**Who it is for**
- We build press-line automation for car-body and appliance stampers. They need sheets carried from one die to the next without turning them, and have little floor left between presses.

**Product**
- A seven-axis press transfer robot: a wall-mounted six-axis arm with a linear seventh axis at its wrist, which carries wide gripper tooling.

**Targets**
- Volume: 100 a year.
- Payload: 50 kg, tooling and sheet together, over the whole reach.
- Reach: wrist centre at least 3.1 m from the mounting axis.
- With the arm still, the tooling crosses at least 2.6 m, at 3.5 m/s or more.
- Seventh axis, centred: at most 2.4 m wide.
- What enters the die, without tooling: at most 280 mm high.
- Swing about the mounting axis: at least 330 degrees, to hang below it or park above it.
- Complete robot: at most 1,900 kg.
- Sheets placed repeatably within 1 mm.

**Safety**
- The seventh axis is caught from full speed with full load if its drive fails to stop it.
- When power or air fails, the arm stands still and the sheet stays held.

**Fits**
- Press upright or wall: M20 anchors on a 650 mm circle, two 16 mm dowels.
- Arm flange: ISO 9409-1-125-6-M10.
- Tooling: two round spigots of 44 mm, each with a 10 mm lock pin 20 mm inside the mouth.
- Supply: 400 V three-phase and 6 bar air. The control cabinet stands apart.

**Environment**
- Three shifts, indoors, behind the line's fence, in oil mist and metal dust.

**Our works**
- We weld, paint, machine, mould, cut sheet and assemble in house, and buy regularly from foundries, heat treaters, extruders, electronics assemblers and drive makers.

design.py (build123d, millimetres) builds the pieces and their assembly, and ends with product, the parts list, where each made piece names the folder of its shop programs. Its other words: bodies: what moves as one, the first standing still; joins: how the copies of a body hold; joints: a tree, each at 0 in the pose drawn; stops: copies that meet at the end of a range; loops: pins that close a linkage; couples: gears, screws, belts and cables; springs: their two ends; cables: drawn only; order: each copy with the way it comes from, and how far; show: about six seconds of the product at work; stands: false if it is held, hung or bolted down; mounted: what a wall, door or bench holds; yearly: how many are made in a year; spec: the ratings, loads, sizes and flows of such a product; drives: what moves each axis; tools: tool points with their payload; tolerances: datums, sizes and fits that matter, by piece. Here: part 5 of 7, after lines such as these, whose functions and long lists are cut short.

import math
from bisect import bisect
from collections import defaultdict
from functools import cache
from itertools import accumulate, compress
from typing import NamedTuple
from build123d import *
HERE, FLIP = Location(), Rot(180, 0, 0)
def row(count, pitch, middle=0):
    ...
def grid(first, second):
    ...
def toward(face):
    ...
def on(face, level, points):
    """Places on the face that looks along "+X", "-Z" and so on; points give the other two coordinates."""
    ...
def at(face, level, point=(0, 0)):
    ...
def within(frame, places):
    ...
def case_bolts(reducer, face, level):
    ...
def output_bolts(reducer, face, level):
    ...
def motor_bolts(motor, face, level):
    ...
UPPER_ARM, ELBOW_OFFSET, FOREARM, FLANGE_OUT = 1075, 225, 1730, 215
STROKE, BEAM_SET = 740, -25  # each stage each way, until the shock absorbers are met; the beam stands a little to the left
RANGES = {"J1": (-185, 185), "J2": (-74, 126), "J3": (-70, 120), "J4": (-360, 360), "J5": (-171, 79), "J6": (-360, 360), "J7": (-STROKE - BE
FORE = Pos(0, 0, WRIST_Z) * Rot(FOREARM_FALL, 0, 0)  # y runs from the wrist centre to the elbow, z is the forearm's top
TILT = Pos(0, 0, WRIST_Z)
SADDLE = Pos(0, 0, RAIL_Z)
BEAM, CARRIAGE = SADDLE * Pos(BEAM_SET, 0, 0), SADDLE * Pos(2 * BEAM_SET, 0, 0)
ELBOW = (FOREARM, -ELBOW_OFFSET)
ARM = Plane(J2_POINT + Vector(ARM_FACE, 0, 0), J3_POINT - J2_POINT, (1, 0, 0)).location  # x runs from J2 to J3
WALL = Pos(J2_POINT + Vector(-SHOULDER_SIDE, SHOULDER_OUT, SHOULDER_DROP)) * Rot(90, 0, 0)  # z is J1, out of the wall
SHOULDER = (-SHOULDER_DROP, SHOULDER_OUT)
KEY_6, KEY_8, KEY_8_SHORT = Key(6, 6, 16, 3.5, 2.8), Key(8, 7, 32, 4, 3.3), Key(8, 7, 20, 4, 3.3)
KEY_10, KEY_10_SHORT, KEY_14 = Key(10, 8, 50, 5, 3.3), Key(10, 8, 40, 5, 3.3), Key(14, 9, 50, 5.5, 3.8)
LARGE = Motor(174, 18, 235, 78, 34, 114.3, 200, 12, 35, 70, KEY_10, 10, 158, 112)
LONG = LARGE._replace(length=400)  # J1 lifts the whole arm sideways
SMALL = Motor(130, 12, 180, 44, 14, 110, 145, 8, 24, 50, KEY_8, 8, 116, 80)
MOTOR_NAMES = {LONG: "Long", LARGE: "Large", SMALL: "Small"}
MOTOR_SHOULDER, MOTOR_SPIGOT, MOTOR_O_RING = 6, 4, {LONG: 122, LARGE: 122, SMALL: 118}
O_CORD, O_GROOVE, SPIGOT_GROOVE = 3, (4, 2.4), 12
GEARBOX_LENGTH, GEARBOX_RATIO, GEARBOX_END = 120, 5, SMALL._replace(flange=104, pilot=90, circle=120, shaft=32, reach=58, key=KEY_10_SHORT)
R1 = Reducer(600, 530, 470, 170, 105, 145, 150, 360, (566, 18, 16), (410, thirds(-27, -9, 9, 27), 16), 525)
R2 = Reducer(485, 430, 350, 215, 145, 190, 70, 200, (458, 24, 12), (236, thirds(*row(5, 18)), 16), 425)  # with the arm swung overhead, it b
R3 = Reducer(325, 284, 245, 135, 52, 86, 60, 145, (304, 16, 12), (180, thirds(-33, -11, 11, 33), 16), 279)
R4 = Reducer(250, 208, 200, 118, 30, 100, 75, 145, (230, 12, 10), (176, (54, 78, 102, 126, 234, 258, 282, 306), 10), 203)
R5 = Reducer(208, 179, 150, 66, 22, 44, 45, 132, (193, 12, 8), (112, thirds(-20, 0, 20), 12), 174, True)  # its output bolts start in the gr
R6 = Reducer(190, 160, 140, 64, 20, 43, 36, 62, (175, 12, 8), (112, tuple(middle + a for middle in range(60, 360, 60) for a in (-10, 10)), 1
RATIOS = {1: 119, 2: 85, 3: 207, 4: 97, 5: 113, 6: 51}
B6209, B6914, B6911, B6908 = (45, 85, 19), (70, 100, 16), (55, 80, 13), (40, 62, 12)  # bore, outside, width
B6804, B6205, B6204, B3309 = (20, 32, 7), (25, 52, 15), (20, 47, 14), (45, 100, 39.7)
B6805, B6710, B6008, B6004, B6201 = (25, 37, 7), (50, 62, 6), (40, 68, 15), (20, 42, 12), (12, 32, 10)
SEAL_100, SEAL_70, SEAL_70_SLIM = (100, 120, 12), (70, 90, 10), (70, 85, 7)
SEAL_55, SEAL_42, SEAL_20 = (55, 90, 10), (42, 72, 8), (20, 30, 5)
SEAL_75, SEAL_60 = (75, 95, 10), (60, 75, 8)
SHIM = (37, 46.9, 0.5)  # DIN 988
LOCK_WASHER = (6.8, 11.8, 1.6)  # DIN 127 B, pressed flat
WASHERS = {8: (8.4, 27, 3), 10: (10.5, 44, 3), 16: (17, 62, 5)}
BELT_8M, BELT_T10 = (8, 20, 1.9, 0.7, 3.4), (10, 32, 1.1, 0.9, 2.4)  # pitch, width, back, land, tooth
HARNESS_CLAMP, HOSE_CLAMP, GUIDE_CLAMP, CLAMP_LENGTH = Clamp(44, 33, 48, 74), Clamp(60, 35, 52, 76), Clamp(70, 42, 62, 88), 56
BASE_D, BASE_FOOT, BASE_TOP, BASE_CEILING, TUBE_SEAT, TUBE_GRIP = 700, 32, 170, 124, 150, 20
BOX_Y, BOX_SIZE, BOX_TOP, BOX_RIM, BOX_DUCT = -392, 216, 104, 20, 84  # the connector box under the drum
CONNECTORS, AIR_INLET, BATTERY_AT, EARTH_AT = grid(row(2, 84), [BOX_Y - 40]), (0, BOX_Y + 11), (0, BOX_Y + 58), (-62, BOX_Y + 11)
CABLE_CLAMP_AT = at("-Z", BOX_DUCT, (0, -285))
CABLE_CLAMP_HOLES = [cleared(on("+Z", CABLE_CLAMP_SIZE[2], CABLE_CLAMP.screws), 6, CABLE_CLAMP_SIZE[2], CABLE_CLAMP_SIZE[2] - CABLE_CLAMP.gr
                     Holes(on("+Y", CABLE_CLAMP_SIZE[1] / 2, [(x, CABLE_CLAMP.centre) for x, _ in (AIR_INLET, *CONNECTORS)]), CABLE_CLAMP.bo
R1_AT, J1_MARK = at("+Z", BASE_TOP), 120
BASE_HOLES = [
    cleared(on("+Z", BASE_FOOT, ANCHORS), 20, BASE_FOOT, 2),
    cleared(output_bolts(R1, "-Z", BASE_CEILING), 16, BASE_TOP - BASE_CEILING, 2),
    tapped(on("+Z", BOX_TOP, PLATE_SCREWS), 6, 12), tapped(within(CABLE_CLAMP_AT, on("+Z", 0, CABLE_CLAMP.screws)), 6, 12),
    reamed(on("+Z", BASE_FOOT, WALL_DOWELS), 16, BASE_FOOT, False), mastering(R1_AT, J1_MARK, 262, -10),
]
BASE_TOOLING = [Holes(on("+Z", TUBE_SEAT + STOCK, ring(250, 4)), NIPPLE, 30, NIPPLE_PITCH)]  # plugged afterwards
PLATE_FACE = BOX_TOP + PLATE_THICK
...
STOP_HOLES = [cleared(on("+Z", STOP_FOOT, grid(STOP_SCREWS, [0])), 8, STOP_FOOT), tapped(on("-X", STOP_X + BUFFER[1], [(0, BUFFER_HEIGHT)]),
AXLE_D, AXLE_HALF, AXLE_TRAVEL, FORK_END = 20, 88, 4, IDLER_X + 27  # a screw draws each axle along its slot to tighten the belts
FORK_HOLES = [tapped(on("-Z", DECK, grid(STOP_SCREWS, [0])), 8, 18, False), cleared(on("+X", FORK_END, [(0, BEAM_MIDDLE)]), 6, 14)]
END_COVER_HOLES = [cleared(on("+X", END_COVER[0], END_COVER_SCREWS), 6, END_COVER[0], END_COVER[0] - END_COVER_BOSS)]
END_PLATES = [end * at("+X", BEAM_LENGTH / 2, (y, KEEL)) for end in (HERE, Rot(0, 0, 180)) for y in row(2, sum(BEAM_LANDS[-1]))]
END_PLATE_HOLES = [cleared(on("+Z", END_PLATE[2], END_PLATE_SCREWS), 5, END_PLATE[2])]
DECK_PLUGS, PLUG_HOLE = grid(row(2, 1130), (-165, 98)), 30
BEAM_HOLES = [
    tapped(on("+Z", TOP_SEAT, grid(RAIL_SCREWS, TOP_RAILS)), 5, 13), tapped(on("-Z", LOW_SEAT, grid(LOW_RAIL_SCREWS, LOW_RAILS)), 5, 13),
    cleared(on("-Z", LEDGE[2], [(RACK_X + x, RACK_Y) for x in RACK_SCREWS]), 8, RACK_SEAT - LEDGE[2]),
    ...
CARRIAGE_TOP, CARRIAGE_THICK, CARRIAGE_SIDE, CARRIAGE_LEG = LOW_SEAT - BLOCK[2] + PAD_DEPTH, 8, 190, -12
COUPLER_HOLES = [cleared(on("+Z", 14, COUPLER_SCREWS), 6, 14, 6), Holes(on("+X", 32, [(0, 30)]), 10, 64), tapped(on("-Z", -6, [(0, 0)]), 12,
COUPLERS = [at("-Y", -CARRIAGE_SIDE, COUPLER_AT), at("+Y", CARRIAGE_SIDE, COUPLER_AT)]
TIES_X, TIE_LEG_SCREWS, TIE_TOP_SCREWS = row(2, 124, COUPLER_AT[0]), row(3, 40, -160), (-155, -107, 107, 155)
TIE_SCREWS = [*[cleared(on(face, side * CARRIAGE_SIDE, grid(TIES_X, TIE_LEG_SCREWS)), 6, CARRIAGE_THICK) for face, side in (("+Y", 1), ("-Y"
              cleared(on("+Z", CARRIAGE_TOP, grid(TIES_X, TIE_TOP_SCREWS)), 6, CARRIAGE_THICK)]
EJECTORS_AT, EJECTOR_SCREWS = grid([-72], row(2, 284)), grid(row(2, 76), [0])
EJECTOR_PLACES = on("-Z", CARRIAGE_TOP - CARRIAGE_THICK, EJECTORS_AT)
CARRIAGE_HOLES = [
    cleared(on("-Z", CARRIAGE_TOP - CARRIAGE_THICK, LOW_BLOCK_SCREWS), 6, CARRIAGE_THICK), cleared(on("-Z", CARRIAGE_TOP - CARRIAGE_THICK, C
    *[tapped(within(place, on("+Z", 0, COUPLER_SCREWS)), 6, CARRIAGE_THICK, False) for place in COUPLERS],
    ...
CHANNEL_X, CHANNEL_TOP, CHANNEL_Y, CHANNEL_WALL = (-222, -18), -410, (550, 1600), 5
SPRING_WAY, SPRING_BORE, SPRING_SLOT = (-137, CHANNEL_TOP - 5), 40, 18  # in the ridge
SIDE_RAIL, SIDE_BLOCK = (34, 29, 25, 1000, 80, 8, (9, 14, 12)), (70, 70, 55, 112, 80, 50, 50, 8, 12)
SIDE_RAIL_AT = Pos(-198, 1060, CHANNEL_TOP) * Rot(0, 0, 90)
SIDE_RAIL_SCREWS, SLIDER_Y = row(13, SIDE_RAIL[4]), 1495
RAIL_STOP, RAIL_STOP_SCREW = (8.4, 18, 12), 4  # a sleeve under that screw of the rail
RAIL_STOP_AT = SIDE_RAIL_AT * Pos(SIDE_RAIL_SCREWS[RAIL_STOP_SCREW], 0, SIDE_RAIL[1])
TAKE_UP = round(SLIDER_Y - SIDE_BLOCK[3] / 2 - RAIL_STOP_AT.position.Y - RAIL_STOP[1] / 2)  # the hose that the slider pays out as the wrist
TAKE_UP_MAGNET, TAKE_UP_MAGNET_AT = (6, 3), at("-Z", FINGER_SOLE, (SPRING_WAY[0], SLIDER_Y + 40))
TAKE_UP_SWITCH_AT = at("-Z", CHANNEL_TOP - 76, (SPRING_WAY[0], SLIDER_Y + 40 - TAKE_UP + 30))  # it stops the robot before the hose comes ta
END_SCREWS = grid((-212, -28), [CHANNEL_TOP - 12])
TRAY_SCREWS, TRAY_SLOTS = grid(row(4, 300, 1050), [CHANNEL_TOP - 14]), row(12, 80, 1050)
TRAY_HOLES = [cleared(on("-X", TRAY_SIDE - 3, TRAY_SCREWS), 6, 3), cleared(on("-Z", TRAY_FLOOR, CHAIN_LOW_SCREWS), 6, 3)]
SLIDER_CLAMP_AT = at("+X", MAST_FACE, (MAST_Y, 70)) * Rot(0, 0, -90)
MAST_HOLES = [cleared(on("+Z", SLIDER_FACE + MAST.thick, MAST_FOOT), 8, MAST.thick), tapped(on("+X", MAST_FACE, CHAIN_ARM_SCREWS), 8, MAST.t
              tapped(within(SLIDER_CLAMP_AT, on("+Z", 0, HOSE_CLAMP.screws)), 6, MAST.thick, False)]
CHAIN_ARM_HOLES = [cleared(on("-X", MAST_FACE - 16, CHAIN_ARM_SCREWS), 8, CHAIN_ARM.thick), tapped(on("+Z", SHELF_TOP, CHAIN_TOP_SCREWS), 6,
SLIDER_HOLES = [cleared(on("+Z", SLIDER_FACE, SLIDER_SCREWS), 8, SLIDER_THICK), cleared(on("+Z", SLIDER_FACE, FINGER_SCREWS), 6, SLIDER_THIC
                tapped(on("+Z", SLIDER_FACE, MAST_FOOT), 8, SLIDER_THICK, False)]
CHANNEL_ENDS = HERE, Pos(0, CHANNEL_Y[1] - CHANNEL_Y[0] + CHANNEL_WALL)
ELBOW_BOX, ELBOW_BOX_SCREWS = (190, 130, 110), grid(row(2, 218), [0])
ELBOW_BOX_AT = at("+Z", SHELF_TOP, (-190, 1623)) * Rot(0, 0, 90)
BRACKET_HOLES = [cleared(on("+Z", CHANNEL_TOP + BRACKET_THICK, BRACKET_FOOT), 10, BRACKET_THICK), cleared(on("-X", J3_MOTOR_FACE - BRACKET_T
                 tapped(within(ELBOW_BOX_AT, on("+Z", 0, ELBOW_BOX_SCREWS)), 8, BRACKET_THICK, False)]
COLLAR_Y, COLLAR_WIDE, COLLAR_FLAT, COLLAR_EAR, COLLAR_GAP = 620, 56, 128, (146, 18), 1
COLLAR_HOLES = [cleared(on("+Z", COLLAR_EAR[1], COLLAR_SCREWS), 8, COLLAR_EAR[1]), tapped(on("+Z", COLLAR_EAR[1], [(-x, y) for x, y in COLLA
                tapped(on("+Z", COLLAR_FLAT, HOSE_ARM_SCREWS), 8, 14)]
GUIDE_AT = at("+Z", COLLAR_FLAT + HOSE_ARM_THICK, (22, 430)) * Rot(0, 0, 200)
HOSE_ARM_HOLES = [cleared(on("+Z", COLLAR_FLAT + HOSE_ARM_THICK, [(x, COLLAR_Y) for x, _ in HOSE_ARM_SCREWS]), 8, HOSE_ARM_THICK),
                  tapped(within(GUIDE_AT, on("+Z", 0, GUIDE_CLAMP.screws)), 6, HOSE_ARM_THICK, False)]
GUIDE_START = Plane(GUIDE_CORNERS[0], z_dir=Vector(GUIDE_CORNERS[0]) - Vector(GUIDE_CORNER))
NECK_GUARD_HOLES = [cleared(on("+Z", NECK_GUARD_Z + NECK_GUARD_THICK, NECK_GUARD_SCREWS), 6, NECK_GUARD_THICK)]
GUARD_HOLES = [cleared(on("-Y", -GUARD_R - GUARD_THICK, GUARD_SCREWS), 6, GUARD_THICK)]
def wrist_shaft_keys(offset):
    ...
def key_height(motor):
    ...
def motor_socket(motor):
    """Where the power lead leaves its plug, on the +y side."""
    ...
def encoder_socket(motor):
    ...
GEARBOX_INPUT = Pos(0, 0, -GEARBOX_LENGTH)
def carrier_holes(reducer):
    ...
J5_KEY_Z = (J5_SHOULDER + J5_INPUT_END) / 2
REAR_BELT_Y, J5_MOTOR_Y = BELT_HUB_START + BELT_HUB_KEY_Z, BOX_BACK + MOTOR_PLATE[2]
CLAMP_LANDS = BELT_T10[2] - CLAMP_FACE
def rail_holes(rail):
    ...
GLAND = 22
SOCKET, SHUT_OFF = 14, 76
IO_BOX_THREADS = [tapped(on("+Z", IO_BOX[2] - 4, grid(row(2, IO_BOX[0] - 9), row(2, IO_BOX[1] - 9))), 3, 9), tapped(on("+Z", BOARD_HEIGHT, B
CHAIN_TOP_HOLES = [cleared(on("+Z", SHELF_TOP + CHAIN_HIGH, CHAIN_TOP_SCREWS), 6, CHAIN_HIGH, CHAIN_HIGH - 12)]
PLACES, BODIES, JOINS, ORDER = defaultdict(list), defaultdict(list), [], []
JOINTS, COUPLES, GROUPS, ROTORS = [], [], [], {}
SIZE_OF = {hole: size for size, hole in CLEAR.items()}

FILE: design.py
# Screws are class 12.9. Their thread locker, and the flange sealant under the covers of the grease baths, are left off
# Cut edges of castings, plates and sections are broken 0.3 by hand before painting; they are drawn square


def numbers(vector):
    return [round(v, 6) for v in vector]


def direction(place, face="+Z"):
    return (place * Pos(toward(face))).position - place.position


class Bench:
    """Puts copies on one body, at places in one frame, and notes the steps. A way is an axis of the copy's own place."""

    def __init__(self, body, frame, steps=ORDER):
        self.body, self.frame, self.steps = body, frame, steps

    def on(self, body, place=HERE):
        return Bench(body, self.frame * place, self.steps)

    def aside(self, body, place=HERE):
        return Bench(body, self.frame * place, [])

    def copy(self, piece, place=HERE, body=None):
        PLACES[piece].append(self.frame * place)
        BODIES[body or self.body].append(f"{piece}-{len(PLACES[piece])}")
        return BODIES[body or self.body][-1]

    def step(self, copies, place, way, travel):
        self.steps.append({"put": copies, "from": numbers(direction(self.frame * place, way)), "travel": travel} if self.steps else {"put": copies})

    def put(self, piece, place=HERE, way="+Z", travel=150, pressed=None, join="press"):
        name = self.copy(piece, place)
        self.step([name], place, way, travel)
        if pressed:
            JOINS.append([name, pressed, join])
        return name

    def put_all(self, piece, places, way="+Z", travel=40, singly=False):
        sides = defaultdict(list)
        for k, place in enumerate(places):
            sides[k if singly else tuple(numbers(direction(place, way)))].append(place)
        for side in sides.values():
            self.step([self.copy(piece, place) for place in side], side[0], way, travel)

    def screw(self, size, length, places, sunk=0, singly=False):
        """singly: where they stand round a neck, and each comes in from its own side."""
        self.put_all(f"Screw M{size}x{length}", places, travel=length + sunk + 5, singly=singly)

    def bolt(self, holes, length, place=HERE, singly=False):
        """Screws through a piece's clearance holes."""
        sunk = holes.sink[1] if holes.sink else 0
        self.screw(SIZE_OF[holes.d], length, [place * hole * Pos(0, 0, -sunk) for hole in holes.places], sunk, singly)

    def join(self, group, name, way, travel, place=HERE):
        """Brings in what was built aside."""
        name = f"{name} {1 + sum(key.startswith(name) for key in GROUPS)}"
        GROUPS.append(name)
        self.steps.append({"group": name, "steps": group.steps})
        self.step(["@" + name], place, way, travel)

    def wind(self, belt, place):
        self.steps.append({"put": [self.copy(belt, place)], "in_place": "wound"})

    def bearing(self, name, place, way, inner, outer, travel=80):
        """inner and outer: the body of each ring, and the copy that it is pressed to, unless it slides."""
        rings = [self.copy(f"Bearing {name} {side} ring", place, body) for side, (body, _) in (("inner", inner), ("outer", outer))]
        JOINS.extend([ring_name, seat, "press"] for ring_name, (_, seat) in zip(rings, (inner, outer)) if seat)
        self.step(rings, place, way, travel)

    def key(self, key, d, z, shaft):
        self.put(f"Key {key.wide}x{key.high}x{key.long}", Pos(d / 2 - key.shaft, 0, z), "+X", key.high + 2, shaft)

    def dowels(self, holes, length, copy, sunk=None):
        """Pressed to the floor of their holes, or so deep."""
        for place in holes.places:
            self.put(f"Dowel {holes.d}x{length}", place * Pos(0, 0, -(sunk or holes.depth)), travel=length + 5, pressed=copy)

    def seal(self, sizes, place, way, travel, copy):
        """place: its closed back, with z toward the grease."""
        self.put("Shaft seal {}x{}x{}".format(*sizes), place, way, travel, copy)

    def end_screw(self, size, length, z):
        self.put(f"Washer M{size}", Pos(0, 0, z), travel=30)
        self.screw(size, length, [Pos(0, 0, z + WASHERS[size][2])], 10)

    def o_ring(self, bore, face):
        """face: the face with the groove, z out of the metal."""
        self.put(f"O-ring {bore}x{O_CORD}", face * Pos(0, 0, O_CORD / 2 - O_GROOVE[1]), travel=90)

    def nipples(self, holes):
        for piece, place in zip(("Grease nipple", "Screw plug"), holes.places):
            self.put(piece, place, travel=15)

    def grommets(self, name, places, copy):
        for place in places:
            self.put(name, place, travel=30, pressed=copy)


def hinge(name, parent, place, limits=None, moves=None, face="+Z"):
    JOINTS.append({"name": name, "type": "hinge", "on": parent, "moves": moves or name, "at": numbers(place.position), "axis": numbers(direction(place, face)),
                   **({"range": list(limits)} if limits else {})})


def axis_of(name):
    return Vector(next(joint["axis"] for joint in JOINTS if joint["name"] == name))


def sense(first, second):
    return math.copysign(1, axis_of(first).dot(axis_of(second)))


def contact(gear, mate):
    """The angle at which a gear meets its mate, and the way that its teeth run there."""
    seen = (gear.inverse() * mate * Pos(0, 0, 40)).position
    angle = math.degrees(math.atan2(seen.Y, seen.X))
    return angle, direction(gear * Rot(0, 0, angle), "+Y")


def meshing(wheel, wheel_teeth, place, teeth):
    """The turn that brings a gear at that place into mesh with the wheel, and its ratio to the wheel."""
    (there, run), (here, own_run) = contact(wheel, place), contact(place, wheel)
    ratio = math.copysign(wheel_teeth.count / teeth.count, run.dot(own_run))
    return Rot(0, 0, (here - there * ratio + 180 / teeth.count) % (360 / teeth.count)), ratio


def geared(follower, drive, ratio, between, **how):
    COUPLES.append({"follows": follower, "drive": drive, **({"ratio": ratio} if ratio else {}), "between": between, **how})


def servo(bench, axis, motor, place, rotor_body, spin=HERE, fitting=None, sealed=False, travel=120, plate=None):
    """A motor is fitted with its key and with its pinion, pulley or coupling, and then bolted on. Gives the fitting's copy."""
    size = MOTOR_NAMES[motor]
    unit = bench.aside(bench.body, place)
    shaft = unit.on(rotor_body, spin)
    parts = [unit.copy(f"{size} motor {part}") for part in ("case", "stator", "brake", "encoder", "plug")] + [shaft.copy(f"{size} motor rotor")]
    ROTORS[axis] = [parts[1], parts[-1]]
    unit.step(parts, HERE, "+Z", 0)
    if sealed:
        unit.o_ring(MOTOR_O_RING[motor], HERE)
    fitted = fit_out(shaft, motor, parts[-1], fitting)
    screws = motor_bolts(motor, "-Z", -motor.plate)
    if plate:
        unit.put("Motor plate", place.inverse() * plate, "-Z", 80)
        unit.screw(motor.bolt, 20, screws)
    bench.join(unit, f"{axis} motor", "-Z", travel, place)
    if plate:
        bench.screw(8, 25, within(plate, on("+Z", MOTOR_PLATE[2], MOTOR_PLATE_SCREWS)))
    else:
        bench.screw(motor.bolt, 25 if motor is SMALL else 30, within(place, screws))
    return fitted


def fit_out(shaft, motor, copy, fitting):
    shaft.key(motor.key, motor.shaft, key_height(motor), copy)
    if fitting == "Motor coupling":
        place = Pos(0, 0, BOX_BACK - COUPLING_START) * FLIP
        name = shaft.put(fitting, place, "-Z", 60)
        shaft.put("Set screw M5x6", place * COUPLING_HOLES[0].places[0] * Pos(0, 0, -0.5), travel=12)
        return name
    if fitting:
        name = shaft.put(fitting, Pos(0, 0, MOTOR_SHOULDER), travel=80)
        shaft.end_screw(motor.end_screw, 20 if motor is SMALL else 25, motor.reach + (1 if motor is SMALL else 2))
        return name


def reducer_unit(bench, number, reducer, place, case, carrier, shaft, shaft_place=None):
    """A reducer with its O-rings, aside; case, carrier and shaft name the bodies."""
    unit = bench.aside(carrier)
    name = f"J{number} reducer"
    unit.step([unit.copy(f"{name} case", place, case), unit.copy(f"{name} carrier", place), unit.copy(f"{name} input", shaft_place or place, shaft)], HERE, "+Z", 0)
    unit.o_ring(reducer.o_ring, place * FLIP)
    unit.on(case).put(f"O-ring {reducer.spigot_ring}x{O_CORD}", place * Pos(0, 0, reducer.back + SPIGOT_GROOVE), travel=120)
    return unit


def reduced(number, shaft, moved):
    """The input runs with the carrier, or against the case."""
    ratio = RATIOS[number] * sense(shaft, f"J{number}") * (-1 if moved == "case" else 1)
    geared(shaft, f"J{number}", ratio, [f"J{number} reducer input-1", f"J{number} reducer carrier-1"], unit=True)


EARTH_PLACE = at("-Z", BOX_TOP, EARTH_AT) * Rot(0, 0, -90)


def build_base():
    base = Bench("base", WALL)
    turret = base.on("turret")
    base.put("Base")
    base.put("Cable tube", Pos(0, 0, TUBE_SEAT - TUBE_GRIP), pressed="Base-1")
    base.put_all("Screw plug", BASE_TOOLING[0].places)
    plate = base.aside("base")
    plate.put("Connector plate")
    plate.put("Bulkhead union", at("+Z", PLATE_FACE, AIR_INLET))
    plate.put("Nut M20x1.5", at("-Z", BOX_TOP, AIR_INLET), travel=40)
    plate.bolt(PLATE_HOLES[3], 14)
    plate.put("Earth terminal", EARTH_PLACE, travel=20)
    plate.put("Lock washer", EARTH_PLACE * Pos(0, 0, 1), travel=20)
    plate.put("Nut M6", EARTH_PLACE * Pos(0, 0, 1 + LOCK_WASHER[2]), travel=20)
    plate.put_all("Base connector", on("+Z", PLATE_FACE, CONNECTORS))
    plate.screw(4, 10, within(Pos(0, 0, 4), PLATE_HOLES[1].places))
    plate.put("Battery box", at("+Z", PLATE_FACE, BATTERY_AT))
    plate.screw(4, 10, within(Pos(0, 0, 4), PLATE_HOLES[2].places))
    base.join(plate, "connector plate", "+Z", 100)
    base.bolt(PLATE_HOLES[0], 14)
    swivel = base.aside("turret")
    swivel.put("Turret")
    unit = reducer_unit(base, 1, R1, R1_AT, "turret", "base", "J1 input")
    wheel = unit.on("J1 input", Pos(0, 0, J1_WHEEL_Z))
    wheel.put("J1 wheel")
    wheel.bolt(J1_WHEEL_HOLES[0], 25)
    swivel.join(unit, "J1 reducer", "-Z", 200)
    swivel.screw(16, 65, within(R1_AT, case_bolts(R1, "-Z", R1.front)))
    base.join(swivel, "turret", "+Z", 350)
    base.bolt(BASE_HOLES[1], 70)
    turret.seal(SEAL_100, Pos(0, 0, J1_MOTOR_FACE) * FLIP, "-Z", 40, "Turret-1")
    spin, ratio = meshing(wheel.frame, J1_TEETH, WALL * J1_MOTOR_AT, LARGE_PINION_TEETH)
    gear = servo(turret, "J1", LONG, J1_MOTOR_AT, "J1 motor", spin, "Large pinion", True)
    turret.nipples(TURRET_TOOLING[0])
    junction_box(turret, "Junction box", JUNCTION_AT, JUNCTION_SCREWS)
    for place in CABLE_BELLS:
        base.put("Cable bell", place, travel=30, pressed="Cable tube-1", join="snap")
    for half in ("Cable clamp", "Cable clamp cap"):
        base.put(half, CABLE_CLAMP_AT, travel=100)
    base.bolt(CABLE_CLAMP_HOLES[0], 80, CABLE_CLAMP_AT)
    turret.put("Cable bracket")
    turret.bolt(CABLE_BRACKET_HOLES[0], 14)
    turret.put("Harness clamp", HARNESS_CLAMP_AT)
    clamp_screws(turret, HARNESS_CLAMP, HARNESS_CLAMP_AT, 55)
    hinge("J1", "base", WALL, RANGES["J1"], "turret")
    hinge("J1 input", "turret", wheel.frame)
    hinge("J1 motor", "turret", WALL * J1_MOTOR_AT)
    reduced(1, "J1 input", "case")
    geared("J1 motor", "J1 input", ratio, [gear, "J1 wheel-1"])


def build_shoulder():
    turret = Bench("turret", WALL)
    shaft = turret.aside("J2 shaft", at("+X", J2_SHAFT_START, SHOULDER))
    turret.put_all("Screw plug", TURRET_TOOLING[1].places, travel=90)
    turret.seal(SEAL_42, at("-X", J2_SEAL_BACK, SHOULDER), "+Z", 120, "Turret-1")
    seats = dict(inner=("J2 shaft", shaft.put("J2 shaft")), outer=("turret", None))
    shaft.bearing("6209", Pos(0, 0, J2_BEARING_FACE - J2_SHAFT_START), "+Z", travel=420, **seats)
    shaft.key(KEY_14, 50, J2_KEY_Z, "J2 shaft-1")
    shaft.put("J2 wheel", Pos(0, 0, B6209[2]), "-Z")
    shaft.bearing("6209", HERE, "-Z", **seats)
    turret.join(shaft, "J2 shaft", "-X", 550)
    turret.dowels(TURRET_HOLES[-1], 20, "Turret-1")
    turret.put("Gear cover", way="-X")
    turret.bolt(COVER_HOLES[0], 25)
    turret.put("Bearing cap", CAP_AT)
    turret.bolt(BEARING_CAP_HOLES[0], 40, CAP_AT)
    turret.nipples(COVER_HOLES[3])
    cover = turret.aside("turret", J2_COVER_AT)
    cover.put("J2 bath cover")
    cover.seal(SEAL_70, HERE, "-Z", 30, "J2 bath cover-1")
    cover.o_ring(J2_COVER_RING, FLIP)
    turret.join(cover, "J2 bath cover", "+X", 100)
    turret.bolt(J2_COVER_HOLES[0], 20, J2_COVER_AT)
    turret.nipples(J2_NIPPLES)
    turret.join(reducer_unit(turret, 2, R2, R2_AT, "turret", "upper arm", "J2 shaft"), "J2 reducer", "+X", 200)
    turret.screw(12, 65, within(R2_AT, case_bolts(R2, "-Z", R2.front)))
    spin, ratio = meshing(shaft.frame, J2_TEETH, WALL * J2_MOTOR_AT, LARGE_PINION_TEETH)
    gear = servo(turret, "J2", LARGE, J2_MOTOR_AT, "J2 motor", spin, "Large pinion", True)
    arm = Bench("upper arm", ARM)
    arm.put("Upper arm")
    arm.bolt(ARM_HOLES[0], 50)
    arm.dowels(ARM_HOLES[-1], 40, "Upper arm-1", 18)
    arm.put("Crank plate")
    arm.bolt(CRANK_HOLES[0], 35)
    arm.grommets("Arm grommet", ARM_PORTS, "Upper arm-1")
    hinge("J2", "turret", ARM, RANGES["J2"], "upper arm")
    hinge("J2 shaft", "turret", shaft.frame)
    hinge("J2 motor", "turret", WALL * J2_MOTOR_AT)
    reduced(2, "J2 shaft", "carrier")
    geared("J2 motor", "J2 shaft", ratio, [gear, "J2 wheel-1"])


def build_balancer():
    """It is hung without pressure, and filled afterwards."""
    pins = Bench("turret", UPPER_PIN), Bench("upper arm", LOWER_PIN)
    for pin, name, holes in zip(pins, ("Anchor pin", "Crank pin"), (ANCHOR_PIN_HOLES, CRANK_PIN_HOLES)):
        pin.put(name)
        pin.bolt(holes[0], 45)
    can = Bench("balancer can", BALANCER, [])
    can.step([can.copy("Gas spring cylinder", Pos(0, 0, ROD_END[3])), can.copy("Gas spring rod", Pos(0, 0, BALANCER_SPAN - ROD_END[3] - GAS_ROD_LENGTH), "balancer rod")], HERE, "+Z", 0)
    for body, place, pin in (("balancer can", HERE, "upper arm"), ("balancer rod", Pos(0, 0, BALANCER_SPAN) * FLIP, "turret")):
        can.step([can.copy("Rod end", place, body), can.copy("Rod end ring", place * at("+X", -ROD_END[1] / 2), pin)], place, "-Z", 80)
    pins[0].join(can, "balancer", "+Z", 200)
    for pin, shoulder in zip(pins, (UPPER_SHOULDER, LOWER_SHOULDER)):
        pin.end_screw(16, 30, shoulder + ROD_END[1])
    hinge("balancer swing", "turret", Pos(UPPER_EYE), None, "balancer rod", "+X")
    raised = (ARM * Rot(0, 0, RANGES["J2"][0]) * ARM.inverse() * Pos(LOWER_EYE)).position
    spans = (raised - UPPER_EYE).length - 1, math.dist(ANCHOR, SHOULDER) + CRANK + 1
    JOINTS.append({"name": "balancer stroke", "type": "slide", "on": "balancer rod", "moves": "balancer can", "at": numbers(LOWER_EYE), "axis": numbers(direction(BALANCER, "-Z")),
                   "range": [round(span - BALANCER_SPAN, 1) for span in spans]})


def build_elbow():
    elbow = Bench("elbow", FORE, [])
    wheel, hub = elbow.aside("J4 shaft", at("+Y", J4_WHEEL_START)), elbow.aside("J5 shaft", at("+Y", BELT_HUB_START))
    elbow.put("Elbow housing")
    elbow.nipples(ELBOW_TOOLING[0])
    elbow.nipples(ELBOW_HOLES[-1])
    elbow.seal(SEAL_70, at("+Y", J4_BEARING_FLOOR - SEAL_70[2] - 1), "+Z", 80, "Elbow housing-1")
    seats = dict(inner=("J4 shaft", wheel.put("J4 wheel")), outer=("elbow", None))
    for y, way in ((J4_BEARING_FLOOR, "-Z"), (ELBOW_BACK, "+Z")):
        wheel.bearing("6914", Pos(0, 0, y - J4_WHEEL_START), way, **seats)
    elbow.join(wheel, "J4 wheel", "+Y", 150)
    elbow.dowels(ELBOW_HOLES[-2], 16, "Elbow housing-1")
    plate = elbow.aside("elbow")
    plate.put("Gear plate")
    plate.seal(SEAL_70_SLIM, at("-Y", J4_SEAL_MOUTH + SEAL_70_SLIM[2]), "+Z", 40, "Gear plate-1")
    plate.dowels(GEAR_PLATE_HOLES[-1], 16, "Gear plate-1")
    elbow.join(plate, "gear plate", "+Y", 150)
    elbow.bolt(GEAR_PLATE_HOLES[0], 45)
    seats = dict(inner=("J5 shaft", hub.put("Belt hub")), outer=("elbow", None))
    hub.bearing("6911", Pos(0, 0, PLATE_BACK - B6911[2] - BELT_HUB_START), "-Z", **seats)
    hub.key(KEY_8_SHORT, B6911[0], BELT_HUB_KEY_Z, "Belt hub-1")
    hub.put("Hub pulley", Pos(0, 0, BELT_HUB_KEY_Z - HUB_PULLEY / 2))
    hub.bearing("6911", Pos(0, 0, BELT_HUB_KEY_Z + HUB_PULLEY / 2), "+Z", **seats)
    elbow.join(hub, "belt hub", "+Y", 150)
    elbow.put("Rear belt", at("+Y", REAR_BELT_Y) * Rot(0, 0, 90), travel=60)
    elbow.put("Belt box", way="+Y")
    elbow.bolt(BELT_BOX_HOLES[0], 60)
    places = {"J3": at("+X", J3_MOTOR_FACE, ELBOW) * Rot(0, 0, -90), "J4": at("-Y", PLATE_BACK, J4_MOTOR), "J5": at("-Y", J5_MOTOR_Y, J5_MOTOR) * Rot(0, 0, 90), "J6": at("-Y", BOX_BACK)}
    spin, ratio = meshing(wheel.frame, J4_TEETH, FORE * places["J4"], J4_PINION_TEETH)
    gear = servo(elbow, "J4", SMALL, places["J4"], "J4 motor", spin, "J4 pinion", True)
    servo(elbow, "J5", SMALL, places["J5"], "J5 motor", fitting="Motor pulley", plate=MOTOR_PLATE_AT)
    servo(elbow, "J6", SMALL, places["J6"], "J6 shaft", FLIP * J6_PINION_TURN * FLIP, "Motor coupling", travel=150)
    elbow.join(reducer_unit(elbow, 3, R3, R3_AT, "elbow", "upper arm", "J3 motor"), "J3 reducer", "+X", 250)
    elbow.screw(12, 55, within(R3_AT, case_bolts(R3, "-Z", R3.front)))
    servo(elbow, "J3", LARGE, places["J3"], "J3 motor", Rot(0, 0, 90), sealed=True)
    arm = Bench("upper arm", ARM)
    arm.join(elbow, "elbow", "-Z", 60)
    arm.bolt(ARM_HOLES[1], 50)
    cap = Pos(UPPER_ARM, 0, ELBOW_HUB[2])
    arm.put("Elbow cap", cap)
    arm.bolt(ELBOW_CAP_HOLES[0], 20, cap)
    hinge("J3", "upper arm", FORE * places["J3"], RANGES["J3"], "elbow")
    hinge("J3 motor", "elbow", FORE * places["J3"])
    hinge("J4 shaft", "elbow", wheel.frame)
    hinge("J4 motor", "elbow", FORE * places["J4"])
    hinge("J5 motor", "elbow", FORE * places["J5"])
    reduced(3, "J3 motor", "case")
    geared("J4 motor", "J4 shaft", ratio, [gear, "J4 wheel-1"])
    return places


PINIONS_AT = at("+Y", CROSS)
J6_PINION_TURN, J6_PINION_RATIO = meshing(CROSS_AT * FLIP, SMALL_BEVEL, PINIONS_AT, SMALL_BEVEL)


def build_forearm():
    elbow = Bench("elbow", FORE)
    forearm = at("+Y", FOREARM_START)
    elbow.put("Forearm", forearm, "-Z")
    elbow.bolt(FOREARM_HOLES[1], 40, forearm, True)
    bodies = "J6 shaft", "J5 shaft", "J4 shaft"
    for k, (tube, spin) in enumerate((("inner", J6_PINION_TURN), ("middle", HERE), ("outer", HERE))):
        shaft = elbow.aside(bodies[k])
        front, back = TUBES[tube][3:]
        name = shaft.put(f"{tube.title()} shaft", at("+Y", front) * spin)
        for end in (HERE, at("-Z", back - front)):  # welded on a mandrel, and dressed flush
            shaft.put(f"{tube.title()} sleeve", at("+Y", front) * spin * end, "-Z", 30, name, "weld")
        if tube in STEADIES:
            number, (bore, _, width), _ = STEADIES[tube]
            shaft.put(f"Snap ring {bore}", at("+Y", STEADY_Y + width), travel=850)
            seat = shaft.put(f"Tolerance ring {bore}", at("+Y", STEADY_Y), "-Z", 850, name)
            shaft.bearing(number, at("+Y", STEADY_Y), "-Z", (bodies[k], seat), (bodies[k + 1], None), 850)
            shaft.on(bodies[k + 1]).put(f"Cushion ring {number}", at("+Y", STEADY_Y), "-Z", 850, f"Bearing {number} outer ring-1")
            JOINS.append([f"Cushion ring {number}-1", f"{tuple(TUBES)[1 - k].title()} shaft-1", "press"])
        elbow.join(shaft, "tube shaft", "-Y", 1650)
    cover = elbow.aside("elbow", forearm * Pos(0, 0, J4_BATH))
    cover.put("J4 bath cover", pressed="Forearm-1")
    cover.seal(SEAL_75, at("-Z", SEAL_75[2]), "+Z", 30, "J4 bath cover-1")
    elbow.join(cover, "J4 bath cover", "-Y", 150)
    elbow.on("elbow", forearm).nipples(J4_NIPPLES)
    unit = reducer_unit(elbow, 4, R4, R4_AT, "elbow", "wrist", "J4 shaft")
    unit.seal(SEAL_60, R4_AT * Pos(0, 0, J4_FRONT_SEAL), "-Z", 30, "J4 reducer carrier-1")
    elbow.join(unit, "J4 reducer", "-Y", 220)
    elbow.screw(10, 90, within(R4_AT, case_bolts(R4, "-Z", R4.front)))

def bevel_shaft(shaft, piece, offset, housing):
    """Cross shaft or bend shaft, with its bevel gear, that gear's key and the bearing behind it. Gives the copies of shaft and gear."""
    name = shaft.put(piece)
    shaft.key(KEY_6, B6204[0], wrist_shaft_keys(offset)[0], name)
    gear = shaft.put("Cross bevel", FLIP, travel=60, pressed=name)
    shaft.bearing("6204", at("-Z", -BEVEL_BACK), "+Z", (shaft.body, name), (housing, None), 30)
    return name, gear


def bevel_cap(bench, place):
    bench.put("Shim ring", place * Pos(0, 0, BEVEL_CAP.start - SHIM[2]), travel=60)
    bench.put("Bevel cap", place, travel=60)
    bench.bolt(BEVEL_CAP_HOLES[0], 14, place)


def build_tilting_body(bend):
    """bend: the place of the bend shaft in the wrist. Gives the bench, and the ratios of its bevels and of its spur gears."""
    tilt = Bench("tilting body", TILT, [])
    tilt.put("Tilting body")
    tilt.nipples(TILT_HOLES[-1])
    shaft = Bench("J6 bend shaft", FORE * bend, [])
    bevel_shaft(shaft, "Bend shaft", J6_OFFSET, "tilting body")
    tilt.join(shaft, "bend shaft", "-X", 220)
    spin, bevel_ratio = meshing(shaft.frame * FLIP, SMALL_BEVEL, TILT * J6_BEVEL_AT, SMALL_BEVEL)
    bevel = tilt.aside("J6 bevel gear", J6_BEVEL_AT * spin)
    seats = dict(inner=("J6 bevel gear", bevel.put("J6 bevel gear")), outer=("tilting body", None))
    bevel.bearing("6908", Pos(0, 0, J6_BEARINGS[0]), "+Z", travel=120, **seats)
    bevel.put("Bevel spacer", Pos(0, 0, J6_BEARINGS[0] + B6908[2]))
    bevel.bearing("6008", Pos(0, 0, J6_BEARINGS[1]), "+Z", **seats)
    tilt.join(bevel, "J6 bevel gear", "-Z", 160)
    tilt.put("Circlip 68", J6_BEVEL_AT * Pos(0, 0, J6_CLIP), travel=60)
    spin, spur_ratio = meshing(bevel.frame, J6_PINION_TEETH, TILT * R6_AT, J6_INPUT_TEETH)
    tilt.join(reducer_unit(tilt, 6, R6, R6_AT, "tilting body", "flange", "J6 input", R6_AT * spin), "J6 reducer", "-Z", 80)
    tilt.screw(8, 35, within(R6_AT, case_bolts(R6, "-Z", R6.front)))
    flange = tilt.on("flange", FLANGE_AT)
    flange.put("Tool flange")
    flange.bolt(TOOL_FLANGE_HOLES[0], 20)
    flange.dowels(TOOL_FLANGE_HOLES[2], 26, "Tool flange-1")
    flange.dowels(TOOL_FLANGE_HOLES[3], 20, "Tool flange-1", 27)
    return tilt, bevel_ratio, spur_ratio


def build_cross_shaft(wrist, cluster):
    """cluster: the turn of J5's gear on it."""
    shaft = wrist.aside("J6 cross shaft", CROSS_AT)
    name, _ = bevel_shaft(shaft, "Cross shaft", 0, "wrist")
    gear = shaft.aside("J5 cluster gear", cluster)
    seats = dict(inner=("J6 cross shaft", name), outer=("J5 cluster gear", gear.put("Cluster gear")))
    gear.bearing("6004", Pos(0, 0, LARGE_BEVEL.back - B6004[2]), "-Z", **seats)
    gear.on("J6 cross shaft").put("Cluster spacer", Pos(0, 0, LARGE_BEVEL.back), travel=50)
    gear.bearing("6004", Pos(0, 0, J5_TRAIN), "+Z", **seats)
    shaft.join(gear, "cluster gear", "+Z", 100)
    shaft.key(KEY_6, B6004[0], SPUR_KEY_Z, name)
    shaft.put("Cross pinion", Pos(0, 0, J6_TRAIN), travel=50, pressed=name)
    shaft.bearing("6004", Pos(0, 0, TRAIN_END), "+Z", ("J6 cross shaft", name), ("wrist", None), 30)
    wrist.join(shaft, "cross shaft", "-X", 200)
    bevel_cap(wrist, NECK_CAP_AT)
    wrist.put("Cross cap", CROSS_CAP_AT, travel=40)
    wrist.bolt(CROSS_CAP_HOLES[0], 14, CROSS_CAP_AT)


def build_idlers(wrist, places):
    """The two idlers go in through the drum as a pack, and their pin is pressed through them against the inner wall; the dome covers its end."""
    pack, pin = wrist.aside("wrist"), at("-X", 0, (WRIST_IDLER_Y, 0))
    pack.put("Idler washer", pin * Pos(0, 0, J5_TRAIN_END))
    for (body, place), spacer in zip(places.items(), ("Idler backing ring", "Idler spacer")):
        idler = pack.aside(body, place)
        idler.bearing("6201", HERE, "-Z", ("wrist", "Dowel 12x50-1"), (body, idler.put("Wrist idler")), 30)
        pack.join(idler, "wrist idler", "+Z", 30, place)
        pack.put(spacer, place * Pos(0, 0, B6201[2]), travel=20)
    wrist.join(pack, "idler pack", "-X", 0)
    wrist.steps[-1] = {"put": wrist.steps[-1]["put"], "path": [numbers(direction(FORE, "-Y") * WRIST_IDLER_Y), [-80, 0, 0]]}
    wrist.dowels(IDLER_PIN, 50, "Wrist housing-1")


def build_wrist():
    wrist = Bench("wrist", FORE, [])
    wrist.put("Wrist housing")
    wrist.nipples(WRIST_TOOLING[0])
    wrist.put_all("Screw plug", WRIST_TOOLING[1].places, travel=15)
    cluster, cluster_ratio = meshing(PINIONS_AT, LARGE_BEVEL, CROSS_AT, LARGE_BEVEL)
    build_cross_shaft(wrist, cluster)

    outer = wrist.aside("J5 shaft", PINIONS_AT)
    inner = outer.aside("J6 shaft", J6_PINION_TURN)
    outer.put("J5 bevel pinion")
    outer.seal(SEAL_20, at("-Z", J5_PINION_BORE[1][1]), "+Z", 40, "J5 bevel pinion-1")
    outer.bearing("6804", Pos(0, 0, J5_PINION_BORE[2][1]), "+Z", ("J6 shaft", None), ("J5 shaft", "J5 bevel pinion-1"))
    inner.put("J6 bevel pinion")
    inner.bearing("6804", Pos(0, 0, J5_PINION_BORE[0][1] - B6804[2]), "+Z", ("J6 shaft", "J6 bevel pinion-1"), ("J5 shaft", None), 170)
    outer.join(inner, "J6 bevel pinion", "-Z", 200)
    outer.on("J6 shaft").put("Circlip 20", Pos(0, 0, J5_PINION_BORE[3][1]), travel=60)
    wrist.join(outer, "bevel pinions", "+Y", 120)
    wrist.seal(SEAL_55, at("-Y", NECK_SEAL + SEAL_55[2]), "-Z", 160, "Wrist housing-1")
    wrist.bearing("3309", at("+Y", CROSS + NECK_BEARING), "+Z", ("J5 shaft", "J5 bevel pinion-1"), ("wrist", "Wrist housing-1"), 150)
    wrist.on("J5 shaft").put("Circlip 45", at("+Y", J4_FACE), travel=110)

    idlers, wheels, ratios = {}, [], []
    for body, pinion_at, idler_at, wheel_at in (("J5 idler", CROSS_AT * cluster, at("+X", -J5_TRAIN_END, (WRIST_IDLER_Y, 0)), R5_SQUARE),
                                                ("J6 idler", CROSS_AT, at("-X", -J6_TRAIN, (WRIST_IDLER_Y, 0)), BEND_AT)):
        spin, first = meshing(pinion_at, CROSS_TEETH, idler_at, WRIST_IDLER_TEETH)
        idlers[body] = idler_at * spin
        spin, second = meshing(idlers[body], WRIST_IDLER_TEETH, wheel_at, BEND_TEETH)
        wheels.append(wheel_at * spin)
        ratios.append((first, second))
    build_idlers(wrist, idlers)
    wrist.join(reducer_unit(wrist, 5, R5, R5_AT, "wrist", "tilting body", "J5 input", wheels[0]), "J5 reducer", "+X", 80)
    wrist.screw(8, 35, within(R5_AT, case_bolts(R5, "-Z", R5.front)))
    tilt, bevel_ratio, spur_ratio = build_tilting_body(wheels[1])
    wrist.join(tilt, "tilting body", "+X", 260)
    wrist.on("tilting body").bolt(carrier_holes(R5)[0], 70, R5_AT)
    hub = wrist.on("J5 input", wheels[0])
    hub.key(KEY_6, J5_HUB, J5_KEY_Z, "J5 reducer input-1")
    hub.put("J5 wheel", Pos(0, 0, R5_FACE + J5_TRAIN), travel=70, pressed="J5 reducer input-1")
    bend = wrist.on("J6 bend shaft", wheels[1])
    bend.key(KEY_6, B6004[0], J6_OFFSET + SPUR_KEY_Z, "Bend shaft-1")
    bend.put("Bend wheel", Pos(0, 0, J6_OFFSET + J6_TRAIN), travel=50, pressed="Bend shaft-1")
    bend.bearing("6004", Pos(0, 0, J6_OFFSET + TRAIN_END), "+Z", ("J6 bend shaft", "Bend shaft-1"), ("wrist", None), 30)
    bevel_cap(Bench(tilt.body, tilt.frame, wrist.steps), TILT_CAP_AT)  # its bore stays open for an anvil on the shaft's end until wheel and bearing are pressed on
    wrist.put("Wrist dome", DOME_AT, travel=40)
    wrist.bolt(DOME_HOLES[0], 20, DOME_AT)
    forearm, nuts = Bench("wrist", FORE), within(R4_AT, output_bolts(R4, "-Z", WRIST_FLANGE_Y - J4_FACE))
    forearm.put_all("Stud M10x45", [nut * Pos(0, 0, STUD_END) for nut in nuts], travel=30)
    forearm.join(wrist, "wrist", "-Y", 150)
    for nut in nuts:
        way_out = direction(FORE, "+Z") * math.copysign(70, nut.position.Z)
        forearm.steps.append({"put": [forearm.copy("Nut M10", nut)], "path": [numbers(direction(FORE, "-Y") * (STUD_END + 0.5)), numbers(way_out)]})

    hinge("J4", "elbow", FORE * R4_AT, RANGES["J4"], "wrist")
    hinge("J5", "wrist", TILT, RANGES["J5"], "tilting body", "+X")
    hinge("J6", "tilting body", TILT * FLANGE_AT, RANGES["J6"], "flange")
    for name, place in {"J5 shaft": PINIONS_AT, "J6 shaft": PINIONS_AT, "J5 cluster gear": CROSS_AT, "J6 cross shaft": CROSS_AT, **idlers, "J5 input": R5_AT}.items():
        hinge(name, "wrist", FORE * place)
    for name, place in (("J6 bend shaft", BEND_AT), ("J6 bevel gear", J6_BEVEL_AT), ("J6 input", R6_AT)):
        hinge(name, "tilting body", TILT * place)
    reduced(4, "J4 shaft", "carrier")
    reduced(5, "J5 input", "carrier")
    geared("J5 idler", "J5 input", 1 / ratios[0][1], ["Wrist idler-1", "J5 wheel-1"])
    geared("J5 cluster gear", "J5 idler", 1 / ratios[0][0], ["Cluster gear-1", "Wrist idler-1"])
    geared("J5 shaft", "J5 cluster gear", 1 / cluster_ratio, ["J5 bevel pinion-1", "Cluster gear-1"])
    geared("J5 motor", "J5 shaft", None, ["Motor pulley-1", "Hub pulley-1"], belt="Rear belt-1")  # it also follows J4, turn for turn
    reduced(6, "J6 input", "carrier")
    geared("J6 bevel gear", "J6 input", 1 / spur_ratio, ["J6 bevel gear-1", "J6 reducer input-1"])
    geared("J6 bend shaft", "J6 bevel gear", -1 / bevel_ratio, ["Cross bevel-2", "J6 bevel gear-1"])
    geared("J6 idler", "J6 bend shaft", 1 / ratios[1][1], ["Wrist idler-2", "Bend wheel-1"])  # it also follows J5, which carries the bend wheel round
    geared("J6 cross shaft", "J6 idler", 1 / ratios[1][0], ["Cross pinion-1", "Wrist idler-2"])
    geared("J6 shaft", "J6 cross shaft", -J6_PINION_RATIO, ["J6 bevel pinion-1", "Cross bevel-1"])


STAND_AT = Pos(0, 0, SADDLE_TOP)
VALVE_ISLAND = at("-Y", VALVE_FACE, VALVES_AT)
MANIFOLD_PLACE, IO_BOX_PLACE = Pos(*MANIFOLD_AT, SADDLE_TOP), Pos(*IO_BOX_AT, SADDLE_TOP)
J7_MOTOR_AT = GEARBOX_AT * GEARBOX_INPUT * Rot(0, 0, 180)


def build_beam():
    beam = Bench("beam", BEAM, [])
    saddle, carriage = Bench("flange", SADDLE, beam.steps), Bench("carriage", CARRIAGE, beam.steps)
    beam.put("Beam")
    for name, rail, places in (("Top rail", RAIL, on("+Z", TOP_SEAT, grid([0], TOP_RAILS))), ("Low rail", LOW_RAIL, on("-Z", LOW_SEAT, grid([0], LOW_RAILS)))):
        for place in places:
            beam.put(name, place)
            rail_screws(beam, rail, 20, place)
    beam.put("Rack", Pos(RACK_X, RACK_Y, RACK_SEAT))
    beam.bolt(BEAM_HOLES[2], 45)
    for x, y in DECK_PLUGS:
        beam.put("Deck plug", Pos(x, y, DECK), travel=20, pressed="Beam-1", join="snap")
    for place in MAGNETS:
        beam.put("Magnet", place * Pos(0, 0, -MAGNET[1]), travel=20, pressed="Beam-1", join="glue")
    ends = HERE, Rot(0, 0, 180)
    for end in ends:
        beam.put("Pulley fork", end)
        stop = end * Pos(0, 0, KEEL) * FLIP
        beam.put("Stop", stop)
        beam.bolt(STOP_HOLES[0], 60, stop)
        beam.put("Buffer", stop * STOP_HOLES[1].places[0], travel=30)
        axle = end * at("+Y", 0, (IDLER_X, BEAM_MIDDLE))
        beam.put("Axle", axle, travel=200)
        beam.bolt(FORK_HOLES[1], 30, end)
        for side in (axle, axle * FLIP):
            body, place = f"idler {len(PLACES['Idler wheel']) + 1}", side * Pos(0, 0, STOP_THICK / 2)
            idler = beam.aside("beam", place)
            idler.step([idler.copy("Idler sleeve"), idler.copy("Idler wheel", body=body)], HERE, "+Z", 0)
            hinge(body, "beam", BEAM * place)
            if end is HERE:
                idler.on(f"hose {body}").put("Hose roller", way="-Z", travel=40)
                hinge(f"hose {body}", "beam", BEAM * place)
            beam.join(idler, "idler", "+Z", 90, place)
            beam.on("beam", side).end_screw(8, 16, AXLE_HALF)
    for y in BELTS_Y:  # each belt is cut from the roll, and its two ends meet in the carriage's clamp; it is drawn closed
        beam.wind("Carriage belt", at("+Y", y, (-IDLER_X, BEAM_MIDDLE)))
        for stage, run in ((saddle, at("+Z", BEAM_MIDDLE + BELT_R, (SADDLE_CLAMP_X, y))), (carriage, at("-Z", BEAM_MIDDLE - BELT_R, (CARRIAGE_CLAMP_X, y)))):
            stage.steps.append({"put": [stage.copy("Belt clamp", run)], "path": [numbers(direction(run, "-Z") * (CLAMP_LANDS + 0.2)), [0, math.copysign(46, -y), 0]]})
            stage.put("Belt block", run * Pos(0, 0, BELT_T10[2]), travel=40)

    top = saddle.aside("flange")
    top.put("Saddle")
    top.grommets("Saddle grommet", SADDLE_HOLES[-1].places, "Saddle-1")
    top.put("Stand", STAND_AT)
    top.bolt(SADDLE_HOLES[1], 25)
    top.put("Manifold", MANIFOLD_PLACE)
    top.bolt(SADDLE_HOLES[5], 25)
    top.put_all("Rail block", on("+Z", TOP_SEAT, grid(BLOCKS_X, TOP_RAILS)), "-Z")
    top.bolt(SADDLE_HOLES[0], 20)
    for holder in HOLDERS:
        unit = top.aside("flange", holder)
        unit.put("Absorber holder")
        unit.put("Shock absorber", at("+X", ABSORBER_X - HOLDER_X, (0, ABSORBER_Z)), travel=100)
        unit.put("Lock ring", HOLDER_HOLES[0].places[0], travel=100)
        top.join(unit, "absorber", "-Z", 50)
    top.bolt(SADDLE_HOLES[8], 25)
    top.put_all("Tube clamp", on("-Z", SADDLE_UNDER, SADDLE_TUBE_CLAMPS))
    top.bolt(SADDLE_HOLES[9], 25)
    top.dowels(SADDLE_DOWELS, 26, "Saddle-1")
    beam.join(top, "saddle", "-X", 1400)
    saddle.bolt(SADDLE_HOLES[3], 40)
    for x in BLOCKS_X:
        carriage.put_all("Rail block", on("-Z", LOW_SEAT, grid([x], LOW_RAILS)), "-X" if x < 0 else "+X", 1000)
    low = carriage.aside("carriage")
    low.put("Carriage")
    low.put_all("Carriage tie", [Pos(x, 0) for x in TIES_X], "-Z", 150)
    for holes in TIE_SCREWS:
        low.bolt(holes, 20)
    low.grommets("Carriage grommet", CARRIAGE_HOLES[-1].places, "Carriage-1")
    low.put_all("Tube clamp", on("+Z", CARRIAGE_TOP, CARRIAGE_TUBE_CLAMPS))
    low.bolt(CARRIAGE_HOLES[-3], 12)
    carriage.join(low, "carriage", "-Z", 150)
    carriage.bolt(CARRIAGE_HOLES[0], 16)
    carriage.bolt(CARRIAGE_HOLES[1], 35)
    for place in EJECTOR_PLACES:
        carriage.put("Ejector", place)
        carriage.screw(5, 12, within(place, on("+Z", 5, EJECTOR_SCREWS)))
    beam.dowels(BEAM_HOLES[-1], 26, "Beam-1")
    for place in STRIKERS:
        beam.put("Striker", place)
        beam.bolt(STRIKER_HOLES[0], 40, place)
    for place in END_PLATES:
        beam.put("End plate", place)
        beam.bolt(END_PLATE_HOLES[0], 20, place)
    for end in ends:
        beam.put("Skirt", end, "-Z")
        beam.bolt(SKIRT_HOLES[0], 14, end)
        cover = end * Pos(BEAM_LENGTH / 2, 0, BEAM_MIDDLE)
        beam.put("End cover", cover, "+X")
        beam.bolt(END_COVER_HOLES[0], 70, cover)
    for place in COUPLERS:
        carriage.put("Tool coupling", place, travel=100)
        carriage.bolt(COUPLER_HOLES[0], 16, place)
        carriage.put("Push-in fitting", place * COUPLER_HOLES[-1].places[0], travel=30)
    build_slide_drive(saddle)
    build_valves(saddle)

    adapter = Bench("flange", TILT * FLANGE_AT * Pos(0, 0, FLANGE_OUT - J6_OUTPUT))
    adapter.put("Adapter")
    adapter.bolt(ADAPTER_HOLES[0], 30)
    adapter.join(beam, "beam unit", "+Z", 40)
    for place in on("+Z", ADAPTER_LENGTH + STAND_FLANGE, STAND_BOLTS):  # each comes in from the side, behind the valves, and round the stand
        x, y, _ = (adapter.frame * place).position
        side = math.copysign(STAND_LANE, x + y)
        adapter.steps.append({"put": [adapter.copy("Screw M10x35", place)], "path": [[0, 0, -40], numbers((side - x, 0, 0)), numbers((0, STAND_LANE - y, 0)), [2 * side, 0, 0]]})
    for name, parent, body, stroke in (("J7", "flange", "beam", STROKE), ("carriage", "beam", "carriage", CARRIAGE_STROKE)):
        JOINTS.append({"name": name, "type": "slide", "on": parent, "moves": body, "at": numbers(BEAM.position), "axis": [1, 0, 0], "range": row(2, 2 * stroke, -BEAM_SET)})
    for follower, leader, belt in ((3, 2, 1), (4, 1, 2)):
        geared(f"idler {follower}", f"idler {leader}", None, [f"Idler wheel-{follower}", f"Idler wheel-{leader}"], belt=f"Carriage belt-{belt}")
    COUPLES.append({"follows": "carriage", "drive": "J7", "ratio": 1, "cable": True})


def rail_screws(bench, rail, length, place, but=()):
    holes = rail_holes(rail)
    bench.screw(rail[5], length, [place * hole * Pos(0, 0, -holes.sink[1]) for k, hole in enumerate(holes.places) if k not in but], holes.sink[1])


def build_slide_drive(saddle):
    place = at("+Y", CASE_FLOOR - B6205[2], J7_WHEEL_AT)
    place *= Rot(0, 0, 90 + math.degrees((J7_WHEEL_AT[0] - BEAM_SET) / J7_TEETH.radius))
    saddle.put("Mesh shim", way="-Y", travel=60)
    saddle.put("Drive case", travel=50)
    saddle.bolt(FOOT_HOLES[0], 35)
    wheel = saddle.aside("J7 wheel", place)
    seats = dict(inner=("J7 wheel", wheel.put("J7 wheel")), outer=("flange", None))
    for z, way in ((0, "-Z"), (J7_WHEEL.outside[-2][1], "+Z")):
        wheel.bearing("6205", Pos(0, 0, z), way, **seats)
    saddle.join(wheel, "J7 wheel", "+Y", 150)
    saddle.dowels(CASE_HOLES[-1], 16, "Drive case-1")
    saddle.put("Drive lid", way="+Y")
    saddle.bolt(LID_HOLES[0], 25)
    spin, ratio = meshing(place, J7_TEETH, GEARBOX_AT, J7_PINION_TEETH)
    gearbox = saddle.aside("flange", GEARBOX_AT)
    output = gearbox.on("J7 pinion", spin)
    gearbox.step([gearbox.copy("Gearbox case"), output.copy("Gearbox output"), gearbox.copy("Gearbox input", GEARBOX_INPUT, "J7 motor")], HERE, "+Z", 0)
    output.key(GEARBOX_END.key, GEARBOX_END.shaft, key_height(GEARBOX_END), "Gearbox output-1")
    output.put("J7 pinion", Pos(0, 0, MOTOR_SHOULDER), travel=80, pressed="Gearbox output-1")
    saddle.join(gearbox, "gearbox", "+Y", 120)
    saddle.screw(8, 25, within(GEARBOX_AT, motor_bolts(GEARBOX_END, "-Z", -SMALL.plate)), singly=True)
    saddle.put("Pinion cap", PINION_CAP_AT, travel=30)
    saddle.bolt(PINION_CAP_HOLES[0], 16, PINION_CAP_AT, singly=True)
    saddle.put("Lubricator", LUBRICATOR_AT, travel=15)
    servo(saddle, "J7", SMALL, J7_MOTOR_AT, "J7 motor", Rot(0, 0, 180))
    for name, where in (("J7 wheel", place), ("J7 pinion", GEARBOX_AT), ("J7 motor", GEARBOX_AT)):
        hinge(name, "flange", SADDLE * where)
    geared("J7 wheel", "J7", -math.degrees(1 / J7_TEETH.radius), ["J7 wheel-1", "Rack-1"])
    geared("J7 pinion", "J7 wheel", ratio, ["J7 pinion-1", "J7 wheel-1"])
    geared("J7 motor", "J7 pinion", GEARBOX_RATIO, ["Gearbox input-1", "Gearbox output-1"], unit=True)


def clamp_screws(bench, clamp, place, length):
    bench.screw(6, length, within(place, on("+Z", clamp.grip, clamp.screws)))

def hose_clamp(bench, place):
    bench.put("Hose clamp", place)
    clamp_screws(bench, HOSE_CLAMP, place, 60)


def junction_box(bench, piece, place, screws):
    bench.put(piece, place)
    bench.screw(8, 16, within(place, on("+Z", 6, screws)))


def build_valves(saddle):
    gauge_port, *ports, inlet = within(MANIFOLD_PLACE, MANIFOLD_HOLES[3].places + MANIFOLD_HOLES[2].places)
    saddle.put("Shut-off valve", inlet, travel=20)
    saddle.put_all("Push-in fitting", ports)
    saddle.put("Small push-in fitting", gauge_port, travel=40)
    bracket = saddle.aside("flange")
    bracket.put("Valve bracket")
    hose_clamp(bracket, HOSE_END_AT)
    saddle.join(bracket, "valve bracket", "-Y", 250)
    saddle.bolt(VALVE_BRACKET_HOLES[0], 20)
    valves = [saddle.copy("Solenoid valve", VALVE_ISLAND * Pos(x, 0, 26)) for x in VALVES_X]
    saddle.step([saddle.copy("Valve base", VALVE_ISLAND), *valves], VALVE_ISLAND, "+Z", 100)
    saddle.screw(4, 16, within(VALVE_ISLAND, on("+Z", VALVE_FOOT_THICK, VALVE_SCREWS)))
    saddle.put_all("Silencer", within(VALVE_ISLAND, EXHAUSTS.places), travel=10)
    for m, y in grid(range(len(valves)), VALVE_PORTS):
        saddle.put("Throttle" if (m, y) in WORKING_PORTS else "Port plug", VALVE_ISLAND * Pos(VALVES_X[m], y, 60 + SOCKET) * Rot(0, 0, math.copysign(90, y)), travel=20, pressed=valves[m])
    saddle.put("Sensor distributor", DISTRIBUTOR_AT)
    saddle.screw(4, 12, within(DISTRIBUTOR_AT, on("+Z", 4, DISTRIBUTOR_SCREWS)))
    saddle.put_all("Pressure switch", VALVE_BRACKET_HOLES[2].places)
    saddle.put("Regulator", REGULATOR_PLACE)
    saddle.screw(4, 12, within(Pos(0, -4, 0), VALVE_BRACKET_HOLES[3].places))
    saddle.put("Reference switch", Pos(*SWITCH_AT, SADDLE_TOP), travel=60)
    saddle.put_all("Overtravel switch", LIMIT_SWITCHES)
    box = saddle.on("flange", IO_BOX_PLACE)
    box.put("Valve box")
    box.screw(4, 10, on("+Z", 3, IO_BOX_SCREWS), IO_BOX[2])
    box.put("Valve board", Pos(0, 0, BOARD_HEIGHT), travel=60)
    box.screw(3, 6, on("+Z", BOARD_HEIGHT + BOARD[2], BOARD_HOLES), IO_BOX[2])
    box.put("Valve box lid", travel=40)
    box.screw(3, 10, within(Pos(0, 0, 4), IO_BOX_THREADS[0].places))


def build_dress():
    channel = Bench("elbow", FORE, [])
    channel.put("Channel")
    slider = channel.on("slider")
    channel.put("Side rail", SIDE_RAIL_AT)
    rail_screws(channel, SIDE_RAIL, 35, SIDE_RAIL_AT, [RAIL_STOP_SCREW])
    channel.put("Rail stop", RAIL_STOP_AT, travel=30)
    channel.screw(8, 60, [RAIL_STOP_AT * Pos(0, 0, RAIL_STOP[2])])
    slider.put("Side block", Pos(0, SLIDER_Y - SIDE_RAIL_AT.position.Y) * SIDE_RAIL_AT, "+X", 300)
    channel.put("Take-up switch", TAKE_UP_SWITCH_AT, travel=60)
    finger = slider.aside("slider")
    finger.put("Spring finger")
    finger.put("Small magnet", TAKE_UP_MAGNET_AT * Pos(0, 0, -TAKE_UP_MAGNET[1]), travel=20, pressed="Spring finger-1", join="glue")
    slider.join(finger, "finger", "+Y", 200)
    channel.put("Slider spring", at("+Y", CHANNEL_Y[0], SPRING_WAY), "-Z", 1000)
    for place, way, y in zip(CHANNEL_ENDS, ("-Y", "+Y"), CHANNEL_Y):
        end = channel.aside("elbow")
        end.put("Channel end", place)
        end.put("Buffer", at("+Y" if way == "-Y" else "-Y", y, SPRING_WAY), travel=30)
        channel.join(end, "channel end", way, 60)
        channel.screw(6, 16, within(Pos(toward(way) * CHANNEL_WALL), on(way, y, END_SCREWS)))
    channel.put_all("Tray spacer", on("-X", CHANNEL_X[0], TRAY_SCREWS))
    channel.put("Tray", way="-X")
    channel.bolt(TRAY_HOLES[0], 45)
    slider.put("Slider")
    slider.bolt(SLIDER_HOLES[0], 16)
    slider.bolt(SLIDER_HOLES[1], 20)
    slider.put("Slider mast")
    slider.bolt(MAST_HOLES[0], 16)
    slider.put("Chain arm", way="-X")
    slider.bolt(CHAIN_ARM_HOLES[0], 16)
    hose_clamp(slider, SLIDER_CLAMP_AT)
    channel.put("Channel bracket")
    channel.bolt(BRACKET_HOLES[0], 25)
    junction_box(channel, "Elbow box", ELBOW_BOX_AT, ELBOW_BOX_SCREWS)
    elbow = Bench("elbow", FORE)
    elbow.join(channel, "channel", "-X", 60)
    elbow.bolt(BRACKET_HOLES[1], 30)
    elbow.step([elbow.copy("Energy chain"), elbow.copy("Chain bend", body="slider")], HERE, "-Y", 300)
    elbow.bolt(TRAY_HOLES[1], 16)
    elbow.on("slider").bolt(CHAIN_TOP_HOLES[0], 20)
    upper, lower = Pos(0, COLLAR_Y), Pos(0, COLLAR_Y) * Rot(0, 180, 0)
    for half in (lower, upper):
        elbow.put("Collar half", half, pressed="Forearm-1", join="clamp")
    elbow.bolt(COLLAR_HOLES[0], 35, upper)
    elbow.put("Hose arm")
    elbow.bolt(HOSE_ARM_HOLES[0], 20)
    guide = elbow.aside("elbow")
    guide.put("Guide tube")
    guide.put("Hose guide", GUIDE_AT, "+Y", 60, "Guide tube-1", "clamp")
    guide.put("Guide bell", GUIDE_START.location, travel=30, pressed="Guide tube-1")
    elbow.join(guide, "guide tube", "+Z", 60)
    clamp_screws(elbow, GUIDE_CLAMP, GUIDE_AT, 70)
    JOINTS.append({"name": "take-up", "type": "slide", "on": "elbow", "moves": "slider", "at": numbers((FORE * SLIDER_CLAMP_AT).position), "axis": numbers(direction(FORE, "-Y")), "range": [0, TAKE_UP]})
    wrist = elbow.on("wrist")
    wrist.put("Neck guard")
    wrist.bolt(NECK_GUARD_HOLES[0], 20)
    tilt = Bench("tilting body", TILT)
    tilt.put("Wrist guard", way="-Y")
    tilt.bolt(GUARD_HOLES[0], 25)


build_base()
build_shoulder()
build_balancer()
ELBOW_MOTORS = build_elbow()
build_forearm()
build_wrist()
build_beam()
build_dress()

# ---------------------------------------------------------------- cables and hoses

CABLES = []
BLACK_LEAD, GREY_SHEATH, BROWN_SLEEVE = "black rubber", "#a9abae rubber", "#7a5128 rubber"
BLUE, PALE, WHITE, NAVY = "#2f49b0 plastic", "#8aa3cf plastic", "#e6e4d8 plastic", "#23244f plastic"


def via(body, frame, *points, shift=(0, 0, 0)):
    return [(body, (frame * Pos(Vector(point) + Vector(shift))).position) for point in points]


def out_of(body, place, straight=25):
    """Square out of a socket; turned round, into it."""
    return via(body, place, (0, 0, 0), (0, 0, straight))


def cable(d, finish, *runs):
    spots = [spot for run in runs for spot in run]
    legs = [b[1] - a[1] for a, b in zip(spots, spots[1:])]
    ways = [legs[0], *[a.normalized() * b.length + b.normalized() * a.length for a, b in zip(legs, legs[1:])], legs[-1]]
    ways[1], ways[-2] = ways[0], ways[-1]
    CABLES.append({"d": d, "finish": finish, "through": [[body, [round(v, 1) for v in point], numbers(way.normalized())] for (body, point), way in zip(spots, ways)]})


def sockets(body, place, motor):
    return [out_of(body, place * socket(motor))[::-1] for socket in (motor_socket, encoder_socket)]


def plugged(body, frame, outlet, straight=15):
    return out_of(body, frame * outlet[0] * Pos(0, 0, GLAND), straight)
